**Product:** a motor-driven chaff cutter on wheels, which chops green and dry stalks into short lengths for cattle.

**Who needs it and why**
- Small farms with about a dozen cattle. Chopping by hand takes hours a day, and long stalks are left uneaten.
- One person feeds it in the yard. It is stored indoors and wheeled out by hand.

**Work**
- At least 350 kg/h of green fodder.
- Cut length between 10 and 25 mm.
- Takes stalks up to 25 mm thick, in bundles 180 mm wide.
- An 8 kg armful can be laid at the inlet.

**Size and mass**
- Passes a 700 mm doorway.
- No longer than 1,300 mm with its covers closed, to fit its storage bay.
- Stalks go in at 750 to 1,100 mm above the floor, for a standing user.
- No more than 160 kg.

**Supply and surroundings**
- 230 V, 50 Hz, single phase, from a 16 A socket to IS 1293.
- Dust, sap and damp.

**Safety and care**
- Arm-reach distances to ISO 13857 at inlet and outlet.
- The machine must not run while its knives are uncovered.
- A jam can be backed out without reaching inside.
- If wood or a stone jams the feed, only a small standard part may break, and the farmer can replace it.
- The farmer can reach, sharpen and reset the knives with hand tools.

**Volume**
- 600 a year. Processes and suppliers are open.

# The design

**What the brief asks of the machine**

A 16 A single-phase socket suits a 1.5 kW motor at 1,440 rpm, which gives 10 N·m. I design for 30 N·m at the rotor, 60 N·m at the lower feed roller and a 3 kN peak on the fixed blade. That peak is an assumption for a full bundle.

**1. A cylinder of knives, parallel to the feed rollers**

Knives on a flywheel are the usual alternative. A throat of about 215 mm beside the hub needs a wheel about 500 mm across. Its shaft also lies along the feed, so the rollers would need bevel or worm gears. A cylinder's shaft lies parallel to the rollers and drives them through spur gears.

The rotor carries two knives on a 290 mm circle. The throat is 216 mm wide, and the trough is 211 mm wide inside.

**2. A slow rotor with a heavy pulley**

Coupled directly to the motor, the rotor would make three times as many cuts a second. At the same cut length it would then need about three times the power. A B-section belt from a 100 mm to a 295 mm pulley gives about 470 rpm instead.

Two knives make 15.7 cuts a second, so a cut at full power takes 1,500 / 15.7 = 96 J. The cast-iron pulley stores about 90 J and helps the motor carry the knives through. In a jam the belt slips.

**3. Cut length set by gears**

A 20-tooth pinion drives a 164-tooth gear, a ratio of 8.2. With 90 mm rollers the cut is π × 90 / (8.2 × 2) = 17 mm. Feeding by hand would leave the length to the user.

The rollers run at 57 rpm and draw in 970 m/h. A mat 10 mm thick and 216 mm wide, at 200 kg/m³, gives about 420 kg/h.

**4. An upper roller that lifts without losing its mesh**

The rollers stand 2 mm apart at rest, and the upper one must rise for thick stalks. If two gears joined them directly, a 30 mm lift would pull 9 mm deep teeth out of mesh. Four equal gears do the job: lower roller, idler, pivot and upper roller. The upper roller hangs on two 80 mm arms that swing about the pivot gear, so that centre distance never changes. Three meshes also turn the rollers opposite ways.

Springs press with about 400 N. A pivot shaft pinned to both arms keeps the roller level.

**5. The blade gap held by one stiff head**

Two 10 mm side plates carry the rollers, the throat bar and the fixed blade. The rotor's bearings stand on feet welded to the same plates. The gap therefore does not depend on the welded frame below.

Knives and blade are 8 mm tool steel O1, hardened. Each knife is skewed 5 degrees, so the cut runs along the blade instead of landing at once. The blade's screws have 1 mm of travel, which gives a gap of 0.2 to 1.2 mm at the knife ends. The knives' slots take up regrinding.

The main shaft is 25 mm C45. The peak load bends it hardest at a knife's end: 3,000 × 249 / 286 × 105.5 / 1,534 = 180 MPa beside the bush. The keyway roughly doubles that, and it reverses every half turn, which C45 does not endure for long. The shaft must become thicker or of stronger steel, sized on measured cutting forces.

**6. One bolt that breaks first**

The large gear is free on its shaft except for an M6 bolt of class 5.6. Two 28 mm² sections at 12.5 mm radius and 300 MPa let go at about 210 N·m. A circlip then keeps the gear in place. The lower shaft carries two gears outside its bearing, so it is 42CrMo4.

The roller gears have to outlast the bolt. If the upper roller jams, a tooth carries 210 / 0.04 = 5,250 N, which presses its flank with about 1,280 MPa. Plain C45 starts to yield at about 600 MPa. The teeth are therefore induction-hardened to 50 HRC, which stands about 2,000 MPa.

**7. A narrow frame with the motor inside**

A motor beside the 490 mm frame would not pass the doorway with its wheels. It sits low between the legs on two pine bearers, which slide along the side rails to tension the belt. Hook bolts clamp them without holes in the rails.

The frame is 35 × 35 × 4 mm steel angle, with two 40 × 40 × 5 mm rails under the head. Its top at 770 mm puts the trough floor between 850 and 965 mm.

The wheels have no brake. Two rubber wedges, still to be modelled, come in the box: one goes in front of a front wheel, the other behind a rear wheel. Whether one person can push and turn 146 kg on four fixed wheels is to be tried; if not, two must swivel.

**8. Covers and controls**

The hood swings forward 104 degrees, past centre, and stays open for work on the knives. Its tongue forces a safety switch open as it lifts, and this drops the no-volt release. A forward-off-reverse switch backs out a jam.

A cover closes 450 mm of the trough next to the rollers. Shields lengthen the reach from the outlet and from behind the lower roller.

The side guards stand flush with the frame, which leaves 7.5 mm beside the end of the lower shaft; 5 mm further in, they would leave only 2.5 mm. Below them the belt, large pulley and large gear would run bare. A panel on each side closes the frame from 296 mm above the floor to its top, with 6 mm slots for the motor's air.

**Making 600 a year**

- Frame, bars and feet: sawn, drilled and welded. Mostly square cuts and few sections keep the jigs simple.
- Side plates, arms and flat sheets: laser-cut, with gear centres repeated from one outline.
- Panels, chutes and covers: 2 mm DC01, folded where needed. Side guards and side panels: 1.5 mm.
- Rollers: laser-cut toothed strips welded to a tube. This needs no pattern, and turning every second strip staggers the teeth.
- Pulleys and large gear: sand-cast, then machined. They need 2 degrees of draft and even sections.
- Shafts, pinion and small gears: turned, with keyways in all but the pivot shaft; the gears are hobbed, and the roller gears' teeth induction-hardened.
- Knives and blade: cut, drilled, hardened, then ground.
- Bought: motor, switches, belt, bearings, bushes, hinges, springs, wheels, wedges, knob, keys and fasteners.

**Assembly**

1. Weld and paint the frame; fit the wheels.
2. Build the head on the bench: side plates around rotor, rollers, throat bar and tie bars, then arms and bearings.
3. Bolt the front panel with its chute, and the rear chute, to the frame.
4. Lower the head, bolt it down and hook on the springs.
5. Fit the trough, gears, shear bolt and large pulley; set the gear mesh, then the knives and the blade gap.
6. Set the bearers on the side rails; fit the motor and belt, then tension the belt and clamp the bearers.
7. Wire the switches and earths, then fit the roller cover, hood, guards and side panels.

**Check against the brief**

| Target | Verdict |
|---|---|
| 350 kg/h | To be tested; about 420 calculated |
| Cut 10 to 25 mm | Met by the gearing: 17 mm |
| 25 mm stalks, 180 mm bundle | Opening met: 32 mm at full lift, and 199 mm clear between the screw ends in the trough's sides; the rollers' grip on a 25 mm stalk is to be tested |
| 8 kg at the inlet | To be tested at the trough's free end |
| 700 mm doorway | Met: 596 mm over the axles |
| Length 1,300 mm | Met: 1,212 mm, from front wheels to trough end |
| Feed height | Met: 850 to 965 mm |
| Mass 160 kg | 146 kg as drawn; to be weighed again with the changes below |
| 230 V, 16 A socket | Met: 1.5 kW motor, 10 A thermal trip |
| Dust, sap and damp | To be tested; knives, shafts, pinion and roller gears are bare steel and must be kept oiled; the motor's enclosure class is still to be specified |
| ISO 13857 | **Missed** at the inlet; met at the outlet's grid, with about 200 mm of reach where 120 mm is needed |
| No running with knives uncovered | **Missed in part**: power drops, but the rotor coasts with the hood open; the safety switch must lock the hood until the rotor stands still |
| Jam backed out from outside | To be tested |
| Only a small part breaks | To be tested at 210 N·m; by the sum above, the hardened roller gears outlast the bolt. In a reverse jam the idler's stud sees 10,950 × 21.5 / 785 = 300 MPa, above S235's 235, so it needs stronger steel. The farmer reaches the bolt with spanners, behind the right side panel and guard |
| Knives reached and reset by hand tools | Reach and resetting met: hood, bolts and slots; sharpening the hardened edges with a hand stone is to be tried |
| 600 a year | Not shown yet: the processes suit 12 a week, but welding and assembly hours must be worked out |

The reach distance conflicts with the length limit. A cover reaching 850 mm behind the rollers would make the machine about 1,390 mm long, with no open trough to lay stalks on. The trough's end must fold up for storage and carry the rest of that cover and an open tray no higher than 1,100 mm. A switch must lock it down until the rotor stands still, and keep the motor off while it is folded. At the outlet there is about 200 mm of reach to the knives, too little for an open mouth. The front panel therefore has a grid of 30 mm square openings there, for which 120 mm is enough; clogging has to be tested.

Other weak spots:
- Belt, pulleys and large gear can still be reached from the rear, from below and under the side panels, where the bearers pass; vented fixed panels must close these gaps, with the rear chute's mouth left free.
- The off switch sits low at the rear leg, and there is no trip bar; one across the trough's mouth must drop the no-volt release, and the rollers' run-on is to be measured.
- The skew makes the blade gap 0.3 mm wider at mid-knife; if leaves fold into it, the edges must be ground with a 0.7 mm crown.
- The hook bolts start to open if tightened above 5 N·m, which any spanner exceeds; a stiffer clamp must replace them.

The model that follows doesn't have the stronger main shaft and idler stud, the stiffer bearer clamps, the wedges, the hood's lock, the folding trough end, the trip bar or the rear and lower panels yet. All of them hold up its release, and together they may add 13 kg at most.

design.py (build123d, millimetres) builds the pieces and their assembly, and ends with product, the parts list, where each made piece names the folder of its shop programs. Its other words: bodies: what moves as one, the first standing still; joins: how the copies of a body hold; joints: a tree, each at 0 in the pose drawn; holds_by: the pair that keeps a setting, or hand, or load; stops: copies that meet at the end of a range; couples: gears, screws, belts and cables; rolls: how it runs on the floor; springs: their two ends; cables: drawn only; order: each copy with the way it comes from, and how far; show: about six seconds of the product at work; comes_out: pulls right out; along: threaded on before the wire is fixed; carries: the load of its use; yearly: how many are made in a year; spec: the ratings, loads, sizes and flows of such a product. Part 1 of 3:

FILE: design.py
"""Motor-driven cylinder chaff cutter: outlet at the front (y = 0), belt on the left, gears on the right."""
from math import acos, asin, atan2, cos, degrees, dist, hypot, radians, sin, sqrt, tan

from build123d import *


# Frame
HALF_W, LENGTH, TOP = 245, 720, 770
ANGLE, ANGLE_T = 35, 4
RAIL_TOP = 205
WHEEL_D, WHEEL_W, WHEEL_HUB = 140, 34, 40
AXLE_D, AXLE_L, AXLE_X, AXLE_PIN = 20, 90, 208, 80
LEG_FOOT = (WHEEL_D + AXLE_D) / 2
SIDE_Y, SIDE_Z, EARTH_Z = 20, (400, 730), 257  # threads for the side panels and a hole for the earth bolt, in the legs' sides
CLEAR = {5: 5.5, 6: 6.6, 8: 9, 10: 11}  # clearance holes
BED, BED_T, BED_X, BED_TOP = 40, 5, 120, TOP - ANGLE_T  # rails under the head

# Front panel and chutes
SHEET, BEND_R = 2, 2
OUTLET_X, OUTLET_Z = BED_X + BED_T, (450, 725)
GRID_HOLE, GRID = 30, (7, 8)  # square openings across and up the outlet, to keep arms from the knives
PANEL_X, PANEL_Z = 226, [252 + 112 * i for i in range(5)]
PANEL_LOW_X, PANEL_LOW_Z = [122 * (i - 1.5) for i in range(4)], 185
PANEL_TOP_X, PANEL_TOP_Z, DEFLECTOR_X = PANEL_LOW_X[::3], 748, PANEL_LOW_X[1:3]
PANEL_BOLTS = ([(s * PANEL_X, z) for s in (-1, 1) for z in PANEL_Z] + [(x, PANEL_LOW_Z) for x in PANEL_LOW_X]
               + [(x, PANEL_TOP_Z) for x in PANEL_TOP_X])
DEFLECTOR_W, DEFLECTOR_UP, DEFLECTOR_DOWN, DEFLECTOR_LIP = 274, 18, 20, 45
CHUTE_SLOPE, CHUTE_L, CHUTE_TOP = 37, 448, 758
SHED_SLOPE, SHED_L, SHED_TIP = 26, 358, (690, 560)  # the rear chute sheds uncut stalks
CHUTE_Y, CHUTE_Z = (60, 325, 420, 655), 742  # bolts through the bed rails
ROTOR_SHIELD_L, ROTOR_SHIELD_SLOPE = 195, -22  # from the top of the outlet to under the knives
ROLLER_SHIELD_Y, ROLLER_SHIELD_SLOT = 520, 20  # across the rear chute, behind the lower roller

# Head
HEAD_PLAY, SIDE_T, PLATE_T = 2, 10, 8
PLATE_X = BED_X - HEAD_PLAY
THROAT = PLATE_X - SIDE_T
HEAD_FOOT, HEAD_TOP = BED_TOP - 10, 1023
PILLOW_X, PILLOW_H, PILLOW_BOLTS, PILLOW_BASE, PACKER_T = 143, 36.5, 105, 15, 12  # UCP 205
FLANGE_BOLTS, FLANGE_T, FLANGE_TILT = 99, 13, -30  # UCFT 205
RING_D, RING_L, RING_IN, RING_SCREW = 34, 34, 14.5, 29  # UC 205 insert
SHAFT_D, PINION_BORE = 25, 20
AXIS_Y, AXIS_Z = 200, BED_TOP + PACKER_T + PILLOW_H
PACKER_W, PACKER_Y = 50, (AXIS_Y, 555)  # feet, welded to the side plates; the front ones carry the rotor's bearings
TIE, TIE_Y = 20, (366, 535)  # square bars between the side plates
BAR_W, BAR_H, BAR_TOP, BAR_SCREWS = 25, 60, 840, 30  # throat bar, under the fixed blade
BAFFLE_Z, STRIPPER_Z = (720, 790), (898, 1018)
STRIP_T = 4
STRIPPER_AT, STRIPPER_TAB = (TIE_Y[0] + (TIE + STRIP_T) / 2, 910), (7.5, 8)  # its tabs' place, their width and depth in the side plates

# Rotor and blades
KNIFE_L, KNIFE_W, KNIFE_TAPER, KNIFE_BEVEL, KNIFE_X, KNIFE_BOLT, KNIFE_SET = 212, 65, 6, 30, (-80, 0, 80), 46, 6
KNIFE_OUT, KNIFE_LEAD = 132, 60  # the middle of the edge: out along the arm, and ahead of it
KNIFE_SKEW = 5  # the cut runs along the blade, one knife's to the left and the other's to the right
SEAT_L, SEAT_W, SEAT_T = 198, 40, 10
ARM_R = KNIFE_OUT - PLATE_T - SEAT_T
BUSH_D, BUSH_L, BUSH_SEAT, BUSH_STEP = 52, 75, 45, 12
BLADE_W, BLADE_BEVEL, BLADE_X, BLADE_HOLE, NUT_BAR = 47, 55, (-70, 0, 70), 22.5, (164, 16, 10)
KNIFE_R, BLADE_TOP = hypot(KNIFE_OUT, KNIFE_LEAD, KNIFE_L / 2 * sin(radians(KNIFE_SKEW))), BAR_TOP + PLATE_T
# The blade's screws stop in the throat bar's holes; the knives are set to the least gap with the blade against that stop.
BLADE_GAP, LEAST_GAP, BLADE_TRAVEL = 0.5, 0.2, CLEAR[8] - 8
BLADE_Y = AXIS_Y + sqrt((KNIFE_R + BLADE_GAP) ** 2 - (BLADE_TOP - AXIS_Z) ** 2)
BLADE_SCREW_Y = BLADE_Y + BLADE_HOLE
BAR_Y = BLADE_SCREW_Y - (BLADE_GAP - LEAST_GAP) + BLADE_TRAVEL / 2
KEY_TURN, KNIFE_TURN = 27, degrees(asin((BLADE_TOP - AXIS_Z) / KNIFE_R) + atan2(KNIFE_LEAD, KNIFE_OUT))  # a knife stands at the fixed blade

# Feed gears and rollers
MODULE, PAIR_MODULE, BACKLASH = 2.5, 4, 0.1  # backlash in modules
PINION_TEETH, GEAR_TEETH, ROLLER_TEETH = 20, 164, 20
ROLLER_Y = AXIS_Y + MODULE * (PINION_TEETH + GEAR_TEETH) / 2
PINION_X, PINION_FACE, PINION_L, PINION_HUB = 196, 26, 38, 42
GEAR_X, GEAR_FACE, GEAR_L, GEAR_RIM, GEAR_WEB = 198, 18, 34, 182, 12  # the hub stands proud, so that the shear bolt's drill clears the rim
CLIP_X, CLIP_GROOVE = GEAR_X + GEAR_L, (23.9, 1.3)  # DIN 471: keeps the feed gear in place once its bolt has sheared
PAIR_X, PAIR_FACE, PAIR_L, PAIR_HUB = 165, 18, 30, 50  # four equal gears: lower roller, idler, pivot, upper roller
ROLLER_D, ROLLER_L, ROLLER_GAP, TUBE_D, TUBE_T, STRIPS = 90, 210, 2, 70, 4, 8  # toothed strips welded to a tube
HUB_X, HUB_L, HUB_DISC, HUB_BOSS, HUB_PLAY, HUB_SET = 94, 25, 8, 44, 0.3, 17
UPPER_Z = AXIS_Z + ROLLER_D + ROLLER_GAP

# The upper roller rises 30 on two sprung arms, which swing about the gear that drives it
SWING_R, SWING_REST, SWING = PAIR_MODULE * ROLLER_TEETH, 15, 22
SWING_X, SWING_NECK, SWING_DISC, NOSE_L, NOSE_W = PLATE_X + 1, 44, 100, 140, 32
HORN_L, HORN_W, HORN_ANGLE = 80, 26, 40
PIN_D, CROSS_PIN, PIVOT_PLAY, PIVOT_LEAD = 12, 5, 0.3, 0.5
POST_AT, POST_END, POST_NECK, NECK_D = (390, 1000), 149, 4.5, 8
SPRING_D, SPRING_WIRE = 26, 3.5  # together the springs press with 400 N at rest and 450 N at full lift
IDLER_BUSH, JOURNAL_D, JOURNAL_X, JOURNAL_PIN = 20, 19.95, (152.5, 194), 189
STUD_D, STUD_SPIGOT = 35, (PIN_D - 0.1, SIDE_T - 0.5)

# Belt drive
BELT_X, BELT_W, BELT_H, GROOVE_H = -194, 17, 11, 15  # B section
GROOVE_ANGLE, SMALL_GROOVE_ANGLE = 38, 34  # ISO 4183
PULLEY_D, PULLEY_W, PULLEY_RIM, PULLEY_WEB, PULLEY_HUB = 295, 28, 127, 18, (-14, 36)
SMALL_D, SMALL_W, SMALL_HUB = 100, 26, (-7, 34)  # motor pulley
HUB_D, HUB_SCREW, DRAFT = 56, 9, 2
SHEAR_X, SHEAR_D = GEAR_X + GEAR_L - 7, 6.2  # an M6 bolt's plain shank drives the rollers; it shears at 210 N m
MOTOR_X, MOTOR_Y = -147, 442
MOTOR_H, MOTOR_A, MOTOR_B, MOTOR_C, MOTOR_D, MOTOR_E, MOTOR_FOOT = 100, 160, 140, 63, 28, 60, 14  # IEC 100L
MOTOR_BOLTS = (MOTOR_X + MOTOR_C, MOTOR_X + MOTOR_C + MOTOR_B)
BEARER_L, BEARER_W, BEARER_H = 574, 80, 45
BEARER_Y, BEARER_TOP = (MOTOR_Y - MOTOR_A / 2, MOTOR_Y + MOTOR_A / 2), RAIL_TOP + BEARER_H
MOTOR_Z = BEARER_TOP + MOTOR_H
HOOK_D, HOOK_R, HOOK_L, HOOK_TIP, HOOK_THREAD = 10, 12, 105, 16, 45  # tightened to 5 N m; slackened, they let the bearers slide
HOOK_X = HALF_W - ANGLE_T / 2 + HOOK_R
HOOK_Z = RAIL_TOP - ANGLE + sqrt((HOOK_R - HOOK_D / 2) ** 2 - (ANGLE_T / 2) ** 2)

# Keys to DIN 6885 A. Bore: width, height, depth in the shaft, and the hub's keyway from the axis
KEYS = {20: (6, 6, 3.5, 12.8), 25: (8, 7, 4, 15.8), 28: (8, 7, 4, 17.3)}
KEY_PLAY = 0.08  # hub keyways are D10
# Shafts: their ends, and the middle and length of each key
MAIN_ENDS, LOWER_ENDS, UPPER_ENDS, PIVOT_ENDS = (-230, 234), (-158, CLIP_X + 4), (-168, PAIR_X + PAIR_L), (-132, JOURNAL_X[1])
PULLEY_KEY, ROTOR_KEY, PINION_KEY = (-205, 45), (0, 70), (215, 32)
HUB_KEYS, GEAR_KEY = [(s * (HUB_X + HUB_L / 2), 22) for s in (-1, 1)], (PAIR_X + PAIR_L / 2 - 1, 25)
MOTOR_KEY = (-178, 45)

# Covers
HOOD_X, HOOD_Y, HOOD_Z, HOOD_END, HOOD_R, HOOD_TOP = 123, 33, TOP + 2, 410, 190, HEAD_TOP + 2 * SHEET
HOOD_BAR, HOOD_GRIP = (40, 6), (80, 32, 35)  # the bar takes the hinge screws; the grip's width, length and rise
HINGE_X, HINGE_W, HINGE_LEAF, HINGE_D, HINGE_T, HINGE_PIN = (-60, 60), 55, 25, 12, 3, 6
HINGE_SCREW, HINGE_PITCH = 14, 34  # countersunk screws under the paint
HINGE_Y, HINGE_Z = HOOD_Y - HINGE_D / 2, TOP + HINGE_D / 2
HINGE_HOLES = [x + s * HINGE_PITCH / 2 for x in HINGE_X for s in (-1, 1)]
HOOD_OPEN = 90 + 2 * degrees(atan2(HINGE_D / 2 - HINGE_T, HINGE_LEAF))  # leaf on leaf
LIMIT_SIZE, LIMIT_AT, LIMIT_SCREWS, LIMIT_DROP = (16, 34, 52), (312, 828), (-10, 10), 30  # hood switch on the left side plate
LIMIT_TILT = degrees(atan2(LIMIT_AT[1] - HINGE_Z, LIMIT_AT[0] - HINGE_Y))  # its slot lies along the tongue's path
TONGUE_W, TONGUE_IN, TONGUE_UP = 14, 18, 42
GUARD_X, GUARD_Y, GUARD_H, GUARD_R, GUARD_T = (143, HALF_W), (36, 662), 270, (195, 185), 1.5
SIDE_FOOT, VENT, VENTS, VENT_PITCH = 296, (60, 6), 24, 15  # the side panels end above the bearers, hook bolts and plug
RIM_W = GUARD_X[1] - GUARD_X[0] - GUARD_T
RIM_X = GUARD_X[0] + RIM_W / 2
TAB_END, TAB_SCREW, TAB_PITCH = 3, 22, 45
TAB_X = [s * RIM_X + d * TAB_PITCH / 2 for s in (-1, 1) for d in (-1, 1)]
TROUGH_AT, TROUGH_SLOPE, TROUGH_L, TROUGH_SIDE, TROUGH_PLAY = (601, 850), 12, 555, 56, 0.5
TROUGH_X = THROAT - TROUGH_PLAY - SHEET
FEED_LIP = 464  # a level plate leads the stalks from the trough onto the top of the lower roller
TUNNEL = [(484, 905), (926, 991)]  # the trough is covered for 450 from the rollers
TROUGH_BOLTS, CLINCH_D = [(545, 885), (605, 897)], 8.7  # through the side plates
BOX_X, BOX_Y, BOX_SIZE, BOX_SCREWS = -256, 645, (110, 60, 64), (-18, 18)
BOX_SCREW_X = -HALF_W + 20  # screws from below
GLANDS = [(y, z) for y in (-15, 15) for z in (18, 46)]  # supply, motor, limit switch, earth wires
KNOB_STUD = 20  # clamps the hood to a tie bar
SUNK = 2.24  # head of a screw to ISO 10642, in diameters

LOW = (Align.CENTER, Align.CENTER, Align.MIN)
HIGH = (Align.CENTER, Align.CENTER, Align.MAX)
CORNER = (Align.MIN, Align.MIN)
OTHER_HAND = Plane((0, 0, 0), z_dir=(1, -1, 0))  # swaps an angle's flanges


def polar(r, angle):
    return Vector(r * cos(radians(angle)), r * sin(radians(angle)))


def tilted(origin, angle, *point):
    """A point given in a frame that stands at origin, turned by angle."""
    return Vector(origin) + Vector(point).rotate(Axis.Z, angle)


def heading(a, b):
    return degrees(atan2(b[1] - a[1], b[0] - a[0]))


def keyway(bore, screw_z=None, screw=8, hub=HUB_D):
    """Cuts a bore along Z with its keyway toward +X, and the thread for a set screw over the key."""
    width, _, _, roof = KEYS[bore]
    Cylinder(bore / 2, 200, mode=Mode.SUBTRACT)
    Box(roof, width + KEY_PLAY, 200, align=(Align.MIN, Align.CENTER, Align.CENTER), mode=Mode.SUBTRACT)
    if screw_z is not None:
        with Locations(Location((roof, 0, screw_z), (0, 90, 0))):
            Cylinder(screw / 2, hub / 2 - roof + 1, align=LOW, mode=Mode.SUBTRACT)


def cross_hole(d, z):
    with Locations(Location((0, 0, z), (90, 0, 0))):
        Cylinder(d / 2, HUB_D, mode=Mode.SUBTRACT)


def turned(points, rounds=(), radius=3):
    """A solid of revolution about Z from (r, z) points; those in rounds get a fillet."""
    with BuildPart() as body:
        with BuildSketch(Plane.XZ) as half:
            Polygon(*points)
            if rounds:
                fillet([v for v in half.vertices() if any(hypot(v.X - r, v.Y - z) < 0.01 for r, z in rounds)], radius)
        revolve(axis=Axis.Z)
    return body.part


# ---------------------------------------------------------------- frame

def angle_bar(length, holes_x=(), holes_y=(), mitres=(), size=ANGLE, wall=ANGLE_T):
    """Angle along Z with flanges along X and Y. Holes are (from the heel, z, d); mitres cut the X flange."""
    with BuildPart() as bar:
        with BuildSketch():
            Rectangle(size, wall, align=CORNER)
            Rectangle(wall, size, align=CORNER)
        extrude(amount=length)
        for z in mitres:
            with Locations(Location((size, 0, z), (0, 45, 0))):
                Box(size * sqrt(2), 3 * size, size * sqrt(2), mode=Mode.SUBTRACT)
        for x, z, d in holes_x:
            with Locations(Location((x, 0, z), (90, 0, 0))):
                Cylinder(d / 2, 2 * wall, mode=Mode.SUBTRACT)
        for y, z, d in holes_y:
            with Locations(Location((0, y, z), (0, 90, 0))):
                Cylinder(d / 2, 2 * wall, mode=Mode.SUBTRACT)
    return bar.part


def leg(front, earth=False):
    face = [(HALF_W - PANEL_X, z - LEG_FOOT, CLEAR[8]) for z in PANEL_Z if front]
    side = [(SIDE_Y, z - LEG_FOOT, 5) for z in SIDE_Z] + [(ANGLE / 2, EARTH_Z - LEG_FOOT, CLEAR[6])] * earth
    return angle_bar(TOP - LEG_FOOT, face, side, [TOP - LEG_FOOT])


def make_front_left_leg():
    return leg(front=True)


def make_front_right_leg():
    return mirror(leg(front=True), OTHER_HAND)


def make_rear_left_leg():
    return mirror(leg(front=False, earth=True), OTHER_HAND)


def make_rear_right_leg():
    return leg(front=False)


def top_rail(panel_holes=(), hinge_holes=()):
    top = [(TAB_SCREW, HALF_W + x, CLEAR[6]) for x in TAB_X] + [(HINGE_Y - HINGE_SCREW, HALF_W + x, 5) for x in hinge_holes]
    return angle_bar(2 * HALF_W, [(TOP - PANEL_TOP_Z, HALF_W + x, CLEAR[8]) for x in panel_holes], top, [0, 2 * HALF_W])


def make_front_top_rail():
    return top_rail(PANEL_TOP_X + DEFLECTOR_X, HINGE_HOLES)


def make_rear_top_rail():
    return top_rail()


def make_front_low_rail():
    half = HALF_W - ANGLE
    return angle_bar(2 * half, [(RAIL_TOP - PANEL_LOW_Z, half + x, CLEAR[8]) for x in PANEL_LOW_X])


def make_rear_low_rail():
    return angle_bar(2 * (HALF_W - ANGLE))


def make_left_side_rail():
    return angle_bar(LENGTH - 2 * ANGLE, [(HALF_W + BOX_SCREW_X, BOX_Y + y - ANGLE, CLEAR[6]) for y in BOX_SCREWS])


def make_right_side_rail():
    return angle_bar(LENGTH - 2 * ANGLE)


def make_right_bed_rail():
    top = [(PILLOW_X - BED_X, y + s * PILLOW_BOLTS / 2 - ANGLE_T, CLEAR[10]) for y in PACKER_Y for s in (-1, 1)]
    side = [(BED_TOP - CHUTE_Z, y - ANGLE_T, CLEAR[8]) for y in CHUTE_Y]
    return angle_bar(LENGTH - 2 * ANGLE_T, top, side, size=BED, wall=BED_T)


def make_left_bed_rail():
    return mirror(make_right_bed_rail(), OTHER_HAND)


def make_stub_axle():
    with BuildPart() as axle:
        Cylinder(AXLE_D / 2, AXLE_L, align=LOW)
        chamfer(axle.edges().filter_by(GeomType.CIRCLE).sort_by(Axis.Z)[-1], 1)
        cross_hole(4, AXLE_PIN)
    return axle.part


def make_bearer():
    with BuildPart() as bearer:
        Box(BEARER_L, BEARER_W, BEARER_H, align=LOW)
        with Locations((-HOOK_X, 0), (HOOK_X, 0), *[(x, 0) for x in MOTOR_BOLTS]):
            Hole(CLEAR[10] / 2)
    return bearer.part


def make_hook_bolt():
    with BuildPart() as hook:
        with BuildLine(Plane.XZ):
            Line((0, HOOK_L), (0, 0))
            ThreePointArc((0, 0), (-HOOK_R, -HOOK_R), (-2 * HOOK_R, 0))
            Line((-2 * HOOK_R, 0), (-2 * HOOK_R, HOOK_TIP))
        with BuildSketch(Plane.XY.offset(HOOK_L)):
            Circle(HOOK_D / 2)
        sweep()
    return hook.part


# ---------------------------------------------------------------- sheet metal

def folded(points, radii, width, t=SHEET):
    """A strip, centred on X, whose face runs through (y, z) points, bent at the given radii; metal on the right."""
    with BuildPart() as strip:
        with BuildSketch(Plane.YZ):
            with BuildLine():
                FilletPolyline(*points, radius=radii)
                offset(amount=t, side=Side.RIGHT)
            make_face()
        extrude(amount=width / 2, both=True)
    return strip.part


def channel(half, length, cheek, holes, d):
    """A folded channel along Y with the top of its floor at z = 0; cheek is the free outline of its sides."""
    with BuildPart() as tray:
        with BuildSketch(Plane.XZ):
            RectangleRounded(2 * (half + SHEET), 1000, BEND_R + SHEET, align=(Align.CENTER, Align.MIN))
            offset(amount=-SHEET, mode=Mode.SUBTRACT)
        extrude(amount=1000, both=True)
        with BuildSketch(Plane.YZ.shift_origin((0, 0, SHEET))) as side:
            Polygon((0, BEND_R), (0, -SHEET), (length, -SHEET), (length, BEND_R), *cheek)
            fillet(side.vertices().sort_by_distance(cheek[0])[0], 8)
            with Locations(*holes):
                Circle(d / 2, mode=Mode.SUBTRACT)
        extrude(amount=2 * half, both=True, mode=Mode.INTERSECT)
    return tray.part.translate((0, 0, -SHEET), transform=True)


def on_slope(origin, slope, points):
    """Product (y, z) points as seen from a floor that starts at origin and rises by slope."""
    return [(Vector(p) - Vector(origin)).rotate(Axis.Z, -slope) for p in points]


SHED_AT = tuple(Vector(SHED_TIP) - polar(SHED_L, -SHED_SLOPE))[:2]
ROLLER_SHIELD_Z = SHED_TIP[1] + (SHED_TIP[0] - ROLLER_SHIELD_Y) * tan(radians(SHED_SLOPE)) + ROLLER_SHIELD_SLOT


def make_front_panel():
    with BuildPart() as panel:
        with BuildSketch(Location((0, -OUTLET_Z[0], 0))):
            with Locations((0, RAIL_TOP - ANGLE)):
                RectangleRounded(2 * HALF_W, TOP - RAIL_TOP + ANGLE, 2, align=(Align.CENTER, Align.MIN))
            across, up = (2 * OUTLET_X - GRID_HOLE) / (GRID[0] - 1), (OUTLET_Z[1] - OUTLET_Z[0] - GRID_HOLE) / (GRID[1] - 1)
            with Locations((0, sum(OUTLET_Z) / 2)), GridLocations(across, up, *GRID):
                Rectangle(GRID_HOLE, GRID_HOLE, mode=Mode.SUBTRACT)
            with Locations(*PANEL_BOLTS, *[(x, PANEL_TOP_Z) for x in DEFLECTOR_X]):
                Circle(CLEAR[8] / 2, mode=Mode.SUBTRACT)
        extrude(amount=SHEET)
    return panel.part


def make_deflector():
    knee = Vector(0, -DEFLECTOR_DOWN)
    with BuildPart() as deflector:
        add(folded([(0, DEFLECTOR_UP), knee, knee + polar(DEFLECTOR_LIP, 225)], BEND_R + SHEET, DEFLECTOR_W))
        corners = deflector.edges().filter_by(lambda e: e.geom_type == GeomType.LINE and abs(e.length - SHEET) < 0.01).sort_by(Axis.Z)
        fillet(corners[:2], 22)
        corners = deflector.edges().filter_by(Axis.Y).sort_by(Axis.Z)
        fillet(corners[-2:], 12)
        with Locations(*[Location((x, 0, 0), (90, 0, 0)) for x in DEFLECTOR_X]):
            Cylinder(CLEAR[8] / 2, 2 * SHEET, mode=Mode.SUBTRACT)
    return deflector.part


def flat_sheet(half, length, t=SHEET):
    with BuildPart() as sheet:
        Box(2 * half, length, t, align=(Align.CENTER, Align.MIN, Align.MIN))
    return sheet.part

def stepped_sheet(steps, foot, t=SHEET):
    """An upright plate that starts at the height foot; steps are (half its width, the height that this holds to)."""
    with BuildPart() as sheet:
        with BuildSketch():
            for half, top in steps:
                Rectangle(2 * half, top - foot, align=(Align.CENTER, Align.MIN))
        extrude(amount=t)
    return sheet.part


def make_chute_floor():
    return flat_sheet(OUTLET_X, CHUTE_L)


def make_rotor_shield():
    return flat_sheet(OUTLET_X, ROTOR_SHIELD_L)


def make_chute_cheek():
    foot = Vector(0, OUTLET_Z[0] - 6)
    apex, notch = foot + polar(CHUTE_L, CHUTE_SLOPE), TOP - ANGLE - 2
    with BuildPart() as cheek:
        with BuildSketch(Location((0, -OUTLET_Z[0], 0))):
            Polygon(foot, apex, (apex.X, CHUTE_TOP), (ANGLE_T + 2, CHUTE_TOP), (ANGLE_T + 2, notch), (0, notch))
            with Locations(*[(y, CHUTE_Z) for y in CHUTE_Y[:2]]):
                Circle(CLEAR[8] / 2, mode=Mode.SUBTRACT)
        extrude(amount=SHEET)
    return cheek.part


def make_rear_chute():
    cheek = [(SHED_TIP[0], CHUTE_TOP), (SHED_AT[0], CHUTE_TOP)]
    cheek, holes = (on_slope(SHED_AT, -SHED_SLOPE, p) for p in (cheek, [(y, CHUTE_Z) for y in CHUTE_Y[2:]]))
    return channel(OUTLET_X, SHED_L, cheek, holes, CLEAR[8])


def make_roller_shield():
    return stepped_sheet([(OUTLET_X, BED_TOP - BED - 2), (PLATE_X, HEAD_FOOT - 2), (TROUGH_X - 2.5, TROUGH_AT[1] - 6)], ROLLER_SHIELD_Z)

def make_feed_trough():
    mouth, cover_end = on_slope(TROUGH_AT, TROUGH_SLOPE, TUNNEL)
    ear = BEND_R + 1  # the sides run on ahead of the floor
    cheek = [(TROUGH_L, TROUGH_SIDE), cover_end, mouth, (mouth.X - (mouth.Y - ear) * tan(radians(TROUGH_SLOPE)), ear), (0, ear)]
    return channel(TROUGH_X, TROUGH_L, cheek, on_slope(TROUGH_AT, TROUGH_SLOPE, TROUGH_BOLTS), CLINCH_D)


def make_feed_plate():
    return flat_sheet(TROUGH_X, TROUGH_AT[0] - FEED_LIP)


def make_trough_cover():
    return flat_sheet(TROUGH_X + SHEET, dist(*TUNNEL))


def hinge_holes(d):
    with Locations(*[Location((x, 0, HINGE_Z + HINGE_SCREW - HOOD_Z), (90, 0, 0)) for x in HINGE_HOLES]):
        Cylinder(d / 2, 20, mode=Mode.SUBTRACT)


def make_hood():
    high, long = HOOD_TOP - HOOD_Z, HOOD_END - HOOD_Y
    knee = Vector(long + 10, high)
    with BuildPart() as hood:
        add(folded([(0, 0), (0, high), knee, knee + polar(*HOOD_GRIP[1:])], [HOOD_R, BEND_R], 2 * HOOD_X))
        with BuildSketch():
            Rectangle(2 * HOOD_X, long, align=(Align.CENTER, Align.MIN))
            Rectangle(HOOD_GRIP[0], 2 * long, align=(Align.CENTER, Align.MIN))
        extrude(amount=2 * high, mode=Mode.INTERSECT)
        fillet(hood.edges().filter_by(lambda e: abs(e.length - SHEET) < 0.01).sort_by(Axis.Y)[-2:], 10)
        with Locations((0, TIE_Y[0] - HOOD_Y)):
            Hole(CLEAR[10] / 2)
        hinge_holes(CLEAR[5])
    return hood.part


def make_hood_bar():
    with BuildPart() as bar:
        Box(2 * (HOOD_X - SHEET), HOOD_BAR[1], HOOD_BAR[0], align=(Align.CENTER, Align.MIN, Align.MIN))
        hinge_holes(5)
    return bar.part


TONGUE_HOLES = [tilted(LIMIT_AT, LIMIT_TILT, y, TONGUE_UP) for y in LIMIT_SCREWS]


def make_hood_cheek():
    high, long, skirt = HOOD_TOP - HOOD_Z - SHEET, 310, 68
    with BuildPart() as cheek:
        with BuildSketch() as side:
            Polygon((0, 0), (60, 0), (100, skirt), (long, skirt), (long, high), (0, high))  # lower edge
            fillet(side.vertices().group_by(Axis.Y)[-1].sort_by(Axis.X)[0], HOOD_R - SHEET)
            with Locations(*[p - (HOOD_Y + SHEET, HOOD_Z) for p in TONGUE_HOLES]):
                Circle(CLEAR[5] / 2, mode=Mode.SUBTRACT)
        extrude(amount=SHEET)
    return cheek.part


def make_roller_cover():  # behind the hood
    front, knee = Vector(-20, SHEET), Vector(TIE_Y[1] - TIE_Y[0] + 40, SHEET)
    with BuildPart() as cover:
        add(folded([front, knee, knee + polar(102, -55)], BEND_R + SHEET, 2 * PLATE_X))
        with Locations(*[(0, y - TIE_Y[0]) for y in TIE_Y]):
            Hole(CLEAR[8] / 2)
    return cover.part


def make_guard_rim():
    (front, rear), t = GUARD_Y, GUARD_T
    path = [(TAB_END, t), (front, t), (front, GUARD_H), (rear, GUARD_H), (rear, t), (LENGTH - TAB_END, t)]
    with BuildPart() as rim:
        add(folded(path, [BEND_R, *GUARD_R, BEND_R], RIM_W, t))
        with Locations((0, LENGTH / 2, 0)), GridLocations(TAB_PITCH, LENGTH - 2 * TAB_SCREW, 2, 2):
            Hole(CLEAR[6] / 2)
    return rim.part


def make_guard_face():
    with BuildPart() as face:
        with BuildSketch() as outline:
            Rectangle(GUARD_Y[1] - GUARD_Y[0], GUARD_H, align=CORNER)
            for corner, radius in zip(outline.vertices().group_by(Axis.Y)[-1].sort_by(Axis.X), GUARD_R):
                fillet(outline.vertices().sort_by_distance(corner)[0], radius)
        extrude(amount=GUARD_T)
    return face.part


SIDE_HOLES = [(y, z) for y in (SIDE_Y, LENGTH - SIDE_Y) for z in SIDE_Z]


def make_side_panel():  # the slots let the motor's air through
    with BuildPart() as panel:
        with BuildSketch():
            RectangleRounded(LENGTH, TOP - 2 - SIDE_FOOT, 5, align=CORNER)
            with Locations(*[(y, z - SIDE_FOOT) for y, z in SIDE_HOLES]):
                Circle(CLEAR[5] / 2, mode=Mode.SUBTRACT)
            with Locations((LENGTH / 2, VENT[0])), GridLocations(VENT_PITCH, 0, VENTS, 1):
                SlotOverall(*VENT, rotation=90, mode=Mode.SUBTRACT)
        extrude(amount=GUARD_T)
    return panel.part


# ---------------------------------------------------------------- head

LOWER_AT, UPPER_AT = (ROLLER_Y, AXIS_Z), (ROLLER_Y, UPPER_Z)
PIVOT_AT = tuple(tilted(UPPER_AT, SWING_REST, SWING_R, 0))[:2]
IDLER_AT = tuple(tilted(LOWER_AT, heading(LOWER_AT, PIVOT_AT) - degrees(acos(dist(LOWER_AT, PIVOT_AT) / 2 / SWING_R)), SWING_R, 0))[:2]
HORN_AT = tuple(tilted(PIVOT_AT, SWING_REST + HORN_ANGLE, HORN_L, 0))[:2]
STOP_HOLES = [tilted(PIVOT_AT, turn, 2 - NOSE_L, s * (NOSE_W + PIN_D) / 2) for turn, s in ((SWING_REST, -1), (SWING_REST - SWING, 1))]
FLANGE_HOLES = [tilted(axis, turn, s * FLANGE_BOLTS / 2, 0) for axis, turn in ((LOWER_AT, FLANGE_TILT), (UPPER_AT, SWING_REST)) for s in (-1, 1)]
BAR_HOLES = [(BAR_Y, BAR_TOP - BAR_H / 2 + s * BAR_SCREWS / 2) for s in (-1, 1)]
TIE_HOLES = [(y, HEAD_TOP - TIE / 2) for y in TIE_Y]
LIMIT_HOLES = [tilted(LIMIT_AT, LIMIT_TILT, y, -LIMIT_DROP) for y in LIMIT_SCREWS]


def make_side_plate():
    with BuildPart() as plate:
        with BuildSketch(Location((-AXIS_Y, -AXIS_Z, 0))) as outline:
            Polygon((45, HEAD_FOOT), (630, HEAD_FOOT), (630, 938), (570, HEAD_TOP), (335, HEAD_TOP), (335, 855), (45, 855))
            fillet(outline.vertices(), 5)
            swing = Edge.make_three_point_arc(*[tilted(PIVOT_AT, SWING_REST - SWING * i / 2, -SWING_R, 0) for i in range(3)])
            SlotArc(swing, HUB_BOSS + 4, mode=Mode.SUBTRACT)
            for d, places in ((SHAFT_D + 7, [(AXIS_Y, AXIS_Z)]), (HUB_BOSS + 4, [LOWER_AT]), (SHAFT_D + PIVOT_PLAY, [PIVOT_AT]),
                              (PIN_D, [*STOP_HOLES, POST_AT, IDLER_AT]), (CLEAR[10], BAR_HOLES), (CLEAR[8], [*TIE_HOLES, STRIPPER_AT]),
                              (CLEAR[6], TROUGH_BOLTS), (10, FLANGE_HOLES[:2]), (5, LIMIT_HOLES)):
                with Locations(*places):
                    Circle(d / 2, mode=Mode.SUBTRACT)
        extrude(amount=SIDE_T)
    return plate.part


def make_swing_arm():
    """The pivot is at the origin and the roller on -X; the disc covers the side plate's slot, the nose meets the stops."""
    horn = polar(HORN_L, HORN_ANGLE)
    with BuildPart() as arm:
        with BuildSketch():
            for end, width in ((Vector(-SWING_R, 0), SWING_NECK), (Vector(-NOSE_L, 0), NOSE_W), (horn, HORN_W)):
                SlotCenterPoint(end / 2, end, width)
            with Locations((-SWING_R, 0)):
                Circle(SWING_DISC / 2)
            offset(amount=5)
            offset(amount=-5)
            for d, places in ((SHAFT_D, [(0, 0)]), (HUB_BOSS + 4, [(-SWING_R, 0)]), (PIN_D, [horn]),
                              (10, [(s * FLANGE_BOLTS / 2 - SWING_R, 0) for s in (-1, 1)])):
                with Locations(*places):
                    Circle(d / 2, mode=Mode.SUBTRACT)
        extrude(amount=SIDE_T)
        cross_hole(CROSS_PIN, SIDE_T / 2)
    return arm.part


def make_idler_stud():
    (shoulder, end), r, (spigot, deep) = (x - PLATE_X for x in JOURNAL_X), JOURNAL_D / 2, STUD_SPIGOT
    with BuildPart() as stud:
        add(turned([(0, -deep), (spigot / 2, -deep), (spigot / 2, 0), (STUD_D / 2, 0), (STUD_D / 2, shoulder),
                    (r, shoulder), (r, end - 1), (r - 1, end), (0, end)]))
        cross_hole(4, JOURNAL_PIN - PLATE_X)
    return stud.part


def blind_thread(d):
    Hole(d / 2, 20)
    Hole(0.85 * d / 2, 24)


def end_threads(d, heights):
    for s in (-1, 1):
        with Locations(*[Location((s * THROAT, 0, z), (0, 90 * s, 0)) for z in heights]):
            blind_thread(d)


def make_tie_bar():
    with BuildPart() as bar:
        Box(2 * THROAT, TIE, TIE)
        end_threads(8, [0])
        Hole(4)
    return bar.part


def make_throat_bar():
    with BuildPart() as bar:
        Box(2 * THROAT, BAR_W, BAR_H)
        end_threads(10, [-BAR_SCREWS / 2, BAR_SCREWS / 2])
        with Locations(*[(x, 0) for x in BLADE_X]):
            Hole(CLEAR[8] / 2)
    return bar.part


def make_nut_bar():
    with BuildPart() as bar:
        Box(*NUT_BAR)
        with Locations(*[(x, 0) for x in BLADE_X]):
            Hole(4)
    return bar.part


def make_baffle():
    return stepped_sheet([(PLATE_X, HEAD_FOOT - 2), (THROAT - 1, BAFFLE_Z[1])], BAFFLE_Z[0], STRIP_T)


def make_stripper():
    """Clears the upper roller, holds the stalks' tails down, and walls the knives off from the feed."""
    wide, deep = STRIPPER_TAB
    with BuildPart() as stripper:
        add(flat_sheet(THROAT - 1, STRIPPER_Z[1] - STRIPPER_Z[0], STRIP_T))
        with BuildSketch() as tabs, Locations((0, STRIPPER_AT[1] - STRIPPER_Z[0])):  # keep it from swinging about its tie bar's screws
            Rectangle(2 * (THROAT + deep), wide)
            chamfer(tabs.vertices(), 1.5)
        extrude(amount=STRIP_T)
    return stripper.part


def make_packer():
    with BuildPart() as packer:
        Box(PACKER_W, 140, PACKER_T, align=LOW)
        with GridLocations(0, PILLOW_BOLTS, 1, 2):
            Hole(CLEAR[10] / 2)
    return packer.part


def bevelled(length, width, bevel):
    """A blade along X with its edge on the X axis and the bevel rising from z = 0."""
    with BuildPart() as blade:
        with BuildSketch(Plane.YZ):
            Polygon((0, 0), (width, 0), (width, PLATE_T), (PLATE_T / tan(radians(bevel)), PLATE_T))
        extrude(amount=length / 2, both=True)
    return blade.part


def make_knife():
    with BuildPart() as knife:
        add(bevelled(KNIFE_L, KNIFE_W, KNIFE_BEVEL))
        with BuildSketch():
            Polygon((-KNIFE_L / 2, 0), (KNIFE_L / 2, 0), (KNIFE_L / 2 - KNIFE_TAPER, KNIFE_W), (KNIFE_TAPER - KNIFE_L / 2, KNIFE_W))
            with Locations(*[(x, KNIFE_BOLT) for x in KNIFE_X]):  # the slots bring the edge to the fixed blade, also after regrinding
                SlotCenterToCenter(KNIFE_SET, CLEAR[10], rotation=90, mode=Mode.SUBTRACT)
        extrude(amount=PLATE_T, mode=Mode.INTERSECT)
    return knife.part


def make_fixed_blade():
    with BuildPart() as blade:
        add(bevelled(2 * THROAT - 1, BLADE_W, BLADE_BEVEL))
        with Locations(*[Location((x, BLADE_HOLE, 0), (180, 0, 0)) for x in BLADE_X]):
            CounterSinkHole(CLEAR[8] / 2, SUNK * 8 / 2, PLATE_T, 90)
    return blade.part


def make_knife_seat():  # its faces under knife and nuts are left unpainted
    with BuildPart() as seat:
        Box(SEAT_L, SEAT_W, SEAT_T, align=LOW)
        with Locations(*[(x, 0) for x in KNIFE_X]):
            Hole(CLEAR[10] / 2)
    return seat.part


def make_rotor_arm():
    """The skewed seats lean a little, so one end is longer than the other."""
    middle, lean, inside = KNIFE_BOLT - KNIFE_LEAD, sin(radians(KNIFE_SKEW)) * KNIFE_LEAD / KNIFE_R, BUSH_L / 2 - BUSH_STEP
    long, short = ([Vector(r, middle - SEAT_W / 2 + 3), Vector(r, middle + SEAT_W / 2 - 3), Vector(0, 40)]
                   for r in (ARM_R + lean * inside, ARM_R - lean * (inside + PLATE_T)))
    with BuildPart() as arm:
        with BuildSketch() as outline:
            Polygon(*long, *[-p for p in short])
            fillet(outline.vertices().group_by(Axis.X)[1], 40)
            Circle(BUSH_SEAT / 2 + 0.25, mode=Mode.SUBTRACT)
        extrude(amount=PLATE_T)
    return arm.part


def make_rotor_bush():
    with BuildPart() as bush:
        Cylinder(BUSH_SEAT / 2, BUSH_L)
        Cylinder(BUSH_D / 2, BUSH_L - 2 * BUSH_STEP)
        chamfer(bush.edges().filter_by(lambda e: abs(e.center().Z) > BUSH_L / 2 - 1), 0.5)
        keyway(SHAFT_D, 0, hub=BUSH_D)
    return bush.part


def shaft(ends, keys, step=None, seat=SHAFT_D):
    """A shaft along Z with keyways toward +X; beyond step it is turned down to seat, for a gear."""
    start, end = ends
    r, tip = SHAFT_D / 2, seat / 2
    with BuildPart() as bar:
        add(turned([(0, start), (r - 1, start), (r, start + 1), *([(r, step), (tip, step)] if step else []),
                    (tip, end - 1), (tip - 1, end), (0, end)]))
        for z, length in keys:
            d = seat if step and z > step else SHAFT_D
            width, _, depth, _ = KEYS[d]
            with BuildSketch(Plane((d / 2 - depth, 0, z), (0, 0, 1), (1, 0, 0))):
                SlotOverall(length, width)
            extrude(amount=depth, mode=Mode.SUBTRACT)
    return bar.part


def make_main_shaft():
    return shaft(MAIN_ENDS, [PULLEY_KEY, ROTOR_KEY, PINION_KEY], PINION_X, PINION_BORE)


def shear_hole(z):
    with Locations(Location((0, 0, z), (0, 90, 0))):
        Cylinder(SHEAR_D / 2, HUB_D + 4, mode=Mode.SUBTRACT)


def make_lower_shaft():
    with BuildPart() as bar:
        add(shaft(LOWER_ENDS, [*HUB_KEYS, GEAR_KEY]))
        shear_hole(SHEAR_X)
        with BuildSketch(Plane.XY.offset(CLIP_X)):
            Circle(SHAFT_D)
            Circle(CLIP_GROOVE[0] / 2, mode=Mode.SUBTRACT)
        extrude(amount=CLIP_GROOVE[1], mode=Mode.SUBTRACT)
    return bar.part


def make_upper_shaft():
    return shaft(UPPER_ENDS, [*HUB_KEYS, GEAR_KEY])


def make_pivot_shaft():
    """Ties the swing arms together, so that the roller rises level."""
    with BuildPart() as bar:
        add(shaft(PIVOT_ENDS, [], JOURNAL_X[0], JOURNAL_D))
        shoulder = bar.edges().filter_by(GeomType.CIRCLE).filter_by_position(Axis.Z, JOURNAL_X[0] - 1, JOURNAL_X[0] + 1)
        chamfer(shoulder.sort_by(SortBy.RADIUS)[-1], PIVOT_LEAD)  # leads through the side plates and into the right arm
        for s in (-1, 1):
            cross_hole(CROSS_PIN, s * (SWING_X + SIDE_T / 2))
        cross_hole(4, JOURNAL_PIN)
    return bar.part


def make_roller_tube():
    with BuildPart() as tube:
        Cylinder(TUBE_D / 2, ROLLER_L)
        Hole(TUBE_D / 2 - TUBE_T)
    return tube.part


def make_roller_hub():
    with BuildPart() as hub:
        Cylinder((TUBE_D - HUB_PLAY) / 2 - TUBE_T, HUB_DISC, align=LOW)
        Cylinder(HUB_BOSS / 2, HUB_L, align=LOW)
        chamfer(hub.edges().group_by(Axis.Z)[-1], 0.5)
        keyway(SHAFT_D, HUB_SET, 6, HUB_BOSS)
    return hub.part


def make_roller_strip():
    high, teeth = (ROLLER_D - TUBE_D) / 2, 14
    pitch = ROLLER_L / teeth
    with BuildPart() as strip:
        with BuildSketch():
            Rectangle(ROLLER_L, high, align=(Align.CENTER, Align.MIN))
            with Locations((pitch / 4, high)), GridLocations(pitch, 0, teeth + 1, 1):  # every second strip is turned, to stagger the teeth
                Polygon((-6, 0), (0, -5), (6, 0), mode=Mode.SUBTRACT)
        extrude(amount=STRIP_T)
    return strip.part


# ---------------------------------------------------------------- gears and pulleys

def gear_outline(module, teeth):
    """Involute spur teeth, 20 degree pressure angle, with a tooth on +X."""
    pitch = module * teeth / 2
    base, root, tip = pitch * cos(radians(20)), pitch - 1.25 * module, pitch + module
    involute = lambda r: tan(acos(base / r)) - acos(base / r)
    half = lambda r: 90 / teeth + degrees(involute(pitch) - involute(r) - BACKLASH * module / 4 / pitch)
    foot = max(base, root)
    start = half(foot) + degrees(0.2 * module / root) * (foot > root)
    with BuildLine() as tooth:
        for s in (-1, 1):
            ThreePointArc(*[polar(r, s * half(r)) for r in (foot, pitch, tip)])
            if foot > root:
                TangentArc(polar(foot, s * half(foot)), polar(root, s * start), tangent=-polar(1, s * half(foot)))
        RadiusArc(polar(tip, half(tip)), polar(tip, -half(tip)), tip)
        RadiusArc(polar(root, 360 / teeth - start), polar(root, start), root)
    return Face(Wire([edge.rotate(Axis.Z, 360 / teeth * i) for i in range(teeth) for edge in tooth.edges()]))


def spur_gear(module, teeth, face, length, hub, bore):
    with BuildPart() as gear:
        extrude(gear_outline(module, teeth), amount=face, dir=(0, 0, 1))
        Cylinder(hub / 2, length, align=LOW)
        chamfer(gear.edges().group_by(Axis.Z)[-1], 0.5)
        keyway(bore, (face + length) / 2, 6, hub)
    return gear.part


def make_pinion():
    return spur_gear(MODULE, PINION_TEETH, PINION_FACE, PINION_L, PINION_HUB, PINION_BORE)


def make_roller_gear():  # teeth induction-hardened to 50 HRC; the two that idle are bushed, and oiled through the tapped hole
    return spur_gear(PAIR_MODULE, ROLLER_TEETH, PAIR_FACE, PAIR_L, PAIR_HUB, SHAFT_D)

def cast_wheel(outer, width, rim, web, hub, windows):
    """Hub, web and rim of a cast wheel, drafted both ways from z = 0, with windows through the web."""
    lean, sides = tan(radians(DRAFT)), []
    for s, end in zip((-1, 1), hub):
        sides.append([(0, end), (HUB_D / 2, end), (HUB_D / 2 + lean * (abs(end) - web / 2), s * web / 2),
                      (rim, s * web / 2), (rim + lean * (width - web) / 2, s * width / 2), (outer, s * width / 2)])
    with BuildPart() as wheel:
        add(turned(sides[0] + sides[1][::-1], sides[0][2:4] + sides[1][2:4]))
        extrude(windows, amount=width, both=True, taper=-DRAFT, mode=Mode.SUBTRACT)
    return wheel.part


GEAR_HOLES = [polar(160, 60 * i) for i in range(6)]


def gear_windows():
    with BuildSketch() as windows:
        with BuildSketch(mode=Mode.PRIVATE) as drop:
            Polygon((18, 0), polar(206, -26) + Vector(-10, 0), polar(206, 26) + Vector(-10, 0))
            fillet(drop.vertices().sort_by(Axis.X)[0], 16)
            fillet(drop.vertices().group_by(Axis.X)[-1], 48)
        with PolarLocations(0, 6, 30):
            add(drop.sketch)
    return windows.sketch


def pulley_windows():
    with BuildSketch() as windows, PolarLocations(79, 4):
        Circle(44)
    return windows.sketch


def gear_wheel(outer, end):
    """The feed gear's body, with a flat back."""
    return split(cast_wheel(outer, 2 * GEAR_FACE, GEAR_RIM, 2 * GEAR_WEB, (-end, end), gear_windows()), Plane.XY)


def make_feed_gear():  # like the large pulley, it is still open to the rear and below
    with BuildPart() as gear:
        add(gear_wheel(MODULE * (GEAR_TEETH + 3) / 2, GEAR_L))
        Hole(SHAFT_D / 2)
        shear_hole(SHEAR_X - GEAR_X)
        with Locations(*GEAR_HOLES):  # hold it on the mill
            Hole(CLEAR[6] / 2)
        extrude(Pos(0, 0, -50) * gear_outline(MODULE, GEAR_TEETH), amount=100, dir=(0, 0, 1), mode=Mode.INTERSECT, clean=False)
    return gear.part


def belt_section(r, depth, angle=GROOVE_ANGLE):
    foot = BELT_W / 2 - depth * tan(radians(angle / 2))
    return [(r, -BELT_W / 2), (r, BELT_W / 2), (r - depth, foot), (r - depth, -foot)]


def make_large_pulley():
    with BuildPart() as pulley:
        add(cast_wheel(PULLEY_D / 2, PULLEY_W, PULLEY_RIM, PULLEY_WEB, PULLEY_HUB, pulley_windows()))
        add(turned(belt_section(PULLEY_D / 2, GROOVE_H)), mode=Mode.SUBTRACT)
        keyway(SHAFT_D, PULLEY_HUB[1] - HUB_SCREW)
    return pulley.part


def small_wheel(outer, width, end):
    """The motor pulley's body: dished outside, with a drafted hub toward the motor."""
    back, w = SMALL_HUB[0], SMALL_W / 2
    foot = (HUB_D / 2 + tan(radians(DRAFT)) * (end - w), w)
    return turned([(0, back), (24, back), (27, w - width), (outer, w - width), (outer, w), foot, (HUB_D / 2, end), (0, end)], [foot, (24, back)])

def make_motor_pulley():
    with BuildPart() as pulley:
        add(small_wheel(SMALL_D / 2, SMALL_W, SMALL_HUB[1]))
        add(turned(belt_section(SMALL_D / 2, GROOVE_H, SMALL_GROOVE_ANGLE)), mode=Mode.SUBTRACT)
        keyway(MOTOR_D, SMALL_HUB[1] - HUB_SCREW)
    return pulley.part


# ---------------------------------------------------------------- bought parts

BELT_CENTRES = hypot(AXIS_Y - MOTOR_Y, AXIS_Z - MOTOR_Z)
BELT_LEAN = degrees(atan2(AXIS_Z - MOTOR_Z, AXIS_Y - MOTOR_Y))


def make_belt():
    small, large, far = SMALL_D / 2, PULLEY_D / 2, Vector(BELT_CENTRES, 0)
    a = 90 + degrees(asin((large - small) / BELT_CENTRES))
    with BuildPart() as belt:
        with BuildLine():
            ThreePointArc(polar(small, a), (-small, 0), polar(small, -a))
            Line(polar(small, -a), far + polar(large, -a))
            ThreePointArc(far + polar(large, -a), far + Vector(large, 0), far + polar(large, a))
            Line(far + polar(large, a), polar(small, a))
        with BuildSketch(Plane.XZ.rotated((0, 0, a))):
            Polygon(*belt_section(small, BELT_H))
        sweep()
        with BuildSketch(Plane.XZ.rotated((0, 0, a))):  # its flanks bulge round the small pulley
            Polygon(*belt_section(small, BELT_H, SMALL_GROOVE_ANGLE))
        revolve(axis=Axis.Z, revolution_arc=360 - 2 * a)
    return belt.part


def make_motor():
    with BuildPart() as motor:
        add(turned([(0, 0), (34, 0), (37, 8), (74, 16), (86, 26), (86, 42), (80, 42), (80, 222), (100, 222),
                    (100, 298), (84, 320), (0, 320)], [(74, 16), (100, 298)], 12))
        with BuildSketch(Plane.XY.offset(44)):  # cooling fins
            with PolarLocations(87, 22, -25, 230, endpoint=True):
                Rectangle(20, 4)
        extrude(amount=178)
        with Locations((0, 0, 24)), PolarLocations(92, 4, 45):  # end-shield lugs and their screws
            Cylinder(10, 30, align=LOW)
            Cylinder(5, 4, align=HIGH)
        with BuildSketch(Plane.XY.offset(MOTOR_C - 20)):  # feet
            for s in (-1, 1):
                Polygon(*[(s * x, y - MOTOR_H) for x, y in [(45, 0), (100, 0), (100, MOTOR_FOOT), (60, MOTOR_FOOT), (60, 50), (45, 50)][::s]])
        extrude(amount=MOTOR_B + 38)
        with BuildSketch(Plane.XY.offset(MOTOR_C + MOTOR_B / 2)):
            for s in (-1, 1):
                Polygon(*[(s * x, y - MOTOR_H) for x, y in [(55, MOTOR_FOOT), (96, MOTOR_FOOT), (72, 68), (55, 68)][::s]])
        extrude(amount=28, both=True)
        with Locations(*[Location((s * MOTOR_A / 2, -MOTOR_H, x - MOTOR_X), (90, 0, 0)) for s in (-1, 1) for x in MOTOR_BOLTS]):
            Cylinder(6, 2 * MOTOR_FOOT, mode=Mode.SUBTRACT)
        with BuildSketch(Plane.XZ.offset(-75)), Locations((0, 168)):  # terminal box
            RectangleRounded(88, 84, 10)
        extrude(amount=-63)
        fillet(motor.edges().group_by(Axis.Y)[-1], 5)
        with Locations((54, 108, 84)):  # capacitor
            Cylinder(20, 95, align=LOW)
        with Locations(Location((0, 118, 126), (0, 180, 0))):  # blanking plug
            Cylinder(10, 6, align=LOW)
        with Locations(Location((40, 118, 200), (0, 90, 0))):  # cable gland
            Cylinder(9, 18, align=LOW)
        with Locations(Location((80, 32 - MOTOR_H, MOTOR_C + MOTOR_B / 2), (0, 90, 0))):  # earth terminal
            Cylinder(5, 13, align=LOW)
        with Locations(Location((-69, 69, 108), (0, 0, 45))):  # rating plate
            Box(46, 3, 76)
        with BuildSketch(Plane.XY.offset(320)):  # fan grille
            with Locations(*[(x, y) for x in range(-60, 61, 15) for y in range(-60, 61, 15) if 20 < hypot(x, y) < 66]):
                Rectangle(10, 10)
        extrude(amount=-6, mode=Mode.SUBTRACT)
        Cylinder(MOTOR_D / 2 + 0.1, 40, align=LOW, mode=Mode.SUBTRACT)
    return motor.part


def make_motor_shaft():
    width, _, depth, _ = KEYS[MOTOR_D]
    with BuildPart() as spindle:
        with Locations((0, 0, -MOTOR_E)):
            Cylinder(MOTOR_D / 2, MOTOR_E + 39.8, align=LOW)
        with BuildSketch(Plane((MOTOR_D / 2 - depth, 0, MOTOR_KEY[0] - MOTOR_X), (0, 0, 1), (1, 0, 0))):
            SlotOverall(MOTOR_KEY[1], width)
        extrude(amount=depth, mode=Mode.SUBTRACT)
    return spindle.part


def make_pillow_block():
    with BuildPart() as block:
        with Locations((0, -PILLOW_H)):
            Box(140, PILLOW_BASE, 38, align=(Align.CENTER, Align.MIN, Align.CENTER))
        Cylinder(34.5, 22)
        with Locations((0, -PILLOW_H)):
            Box(69, PILLOW_H, 22, align=(Align.CENTER, Align.MIN, Align.CENTER))
        Hole(RING_D / 2 + 0.1)
        with BuildSketch(Plane.XZ), GridLocations(PILLOW_BOLTS, 0, 2, 1):
            SlotOverall(19, 13)  # sets the pinion's mesh
        extrude(amount=PILLOW_H, mode=Mode.SUBTRACT)
    return block.part


def make_flange_bearing():
    with BuildPart() as housing:
        with BuildSketch() as oval:
            Polygon((-77, 0), (0, -39.3), (77, 0), (0, 39.3))
            fillet(oval.vertices().group_by(Axis.X)[1], 35)
            fillet(oval.vertices().filter_by(lambda v: abs(v.X) > 70), 12.5)
        extrude(amount=FLANGE_T)
        Cylinder(32, 26, align=LOW)
        Hole(RING_D / 2 + 0.1)
        Cylinder(HUB_BOSS / 2 + 3, 5, align=LOW, mode=Mode.SUBTRACT)
        with GridLocations(FLANGE_BOLTS, 0, 2, 1):
            Hole(5.75)
    return housing.part


def make_bearing_insert():
    with BuildPart() as ring:
        Cylinder(RING_D / 2, RING_L, align=LOW)
        Hole(SHAFT_D / 2)
        with Locations(Location((0, 0, RING_SCREW), (0, 90, 0))):
            Cylinder(3, RING_D, align=LOW, mode=Mode.SUBTRACT)
    return ring.part


def make_wheel():
    r, w, hub, notches = WHEEL_D / 2, WHEEL_W / 2, WHEEL_HUB / 2, 10
    half = [(AXLE_D / 2 + 0.25, hub), (21, hub), (23, 6), (51, 6), (54, w), (r, w)]
    with BuildPart() as wheel:
        add(turned(half + [(x, -z) for x, z in half[::-1]], [(r, w), (r, -w)], 4))
        for s in (-1, 1):
            with Locations((0, 0, s * w)), PolarLocations(r, notches, s * 90 / notches):
                Box(12, 12, 2 * w - 6, mode=Mode.SUBTRACT)
    return wheel.part


def make_split_pin():  # eye and spread legs of rectangular section
    r, wire = AXLE_D / 2, 1.85
    with BuildPart() as pin:
        with BuildSketch(Plane.YZ):
            with Locations((0, r + 4.5)):
                Circle(3.7)
            for s in (-1, 1):
                Polygon(*[(s * y, z) for y, z in [(0.05, r + 3), (0.05, -r - 1), (4, -r - 12), (5.6, -r - 11.5), (wire, -r - 0.7), (wire, r + 3)][::s]])
            with Locations((0, r + 4.5)):
                Circle(2.2, mode=Mode.SUBTRACT)
        extrude(amount=wire, both=True)
        with BuildSketch():
            Rectangle(5, 5)
            Circle(wire - 0.05, mode=Mode.SUBTRACT)
        extrude(amount=r + 0.5, both=True, mode=Mode.SUBTRACT)
    return pin.part


def hinge_leaf(knuckles, pin):
    """A leaf along -Y under a knuckle on the X axis, in thirds of its width."""
    with BuildPart() as leaf:
        with Locations((0, -HINGE_D / 2 - 0.5, -HINGE_D / 2)):
            Box(HINGE_W, HINGE_LEAF - HINGE_D / 2 - 0.5, HINGE_T, align=(Align.CENTER, Align.MAX, Align.MIN))
        for k in knuckles:
            with Locations((k * HINGE_W / 3, 0, 0)):
                Cylinder(HINGE_D / 2, HINGE_W / 3 - 0.3, rotation=(0, 90, 0))
                with Locations((0, 0, -HINGE_D / 2)):
                    Box(HINGE_W / 3 - 0.3, HINGE_D, HINGE_T, align=(Align.CENTER, Align.MAX, Align.MIN))
        Cylinder(HINGE_PIN / 2 + (0 if pin else 0.1), HINGE_W - 0.3, rotation=(0, 90, 0), mode=Mode.ADD if pin else Mode.SUBTRACT)
        with Locations((0, -HINGE_SCREW, HINGE_T - HINGE_D / 2)), GridLocations(HINGE_PITCH, 0, 2, 1):
            CounterSinkHole(CLEAR[5] / 2, SUNK * 5 / 2, HINGE_T, 90)
    return leaf.part


def make_hinge():
    return hinge_leaf([-1, 1], pin=True)


def make_hinge_flap():
    return hinge_leaf([0], pin=False)


def make_star_knob():
    with BuildPart() as knob:
        with BuildSketch(Plane.XY.offset(16)) as star:
            Circle(26)
            with PolarLocations(30, 7):
                Circle(8, mode=Mode.SUBTRACT)
            fillet(star.vertices(), 3)
        extrude(amount=12)
        chamfer(knob.edges().group_by(Axis.Z)[-1], 2)
        Cylinder(11, 16, align=LOW)
        Cylinder(4, KNOB_STUD, align=HIGH)
    return knob.part
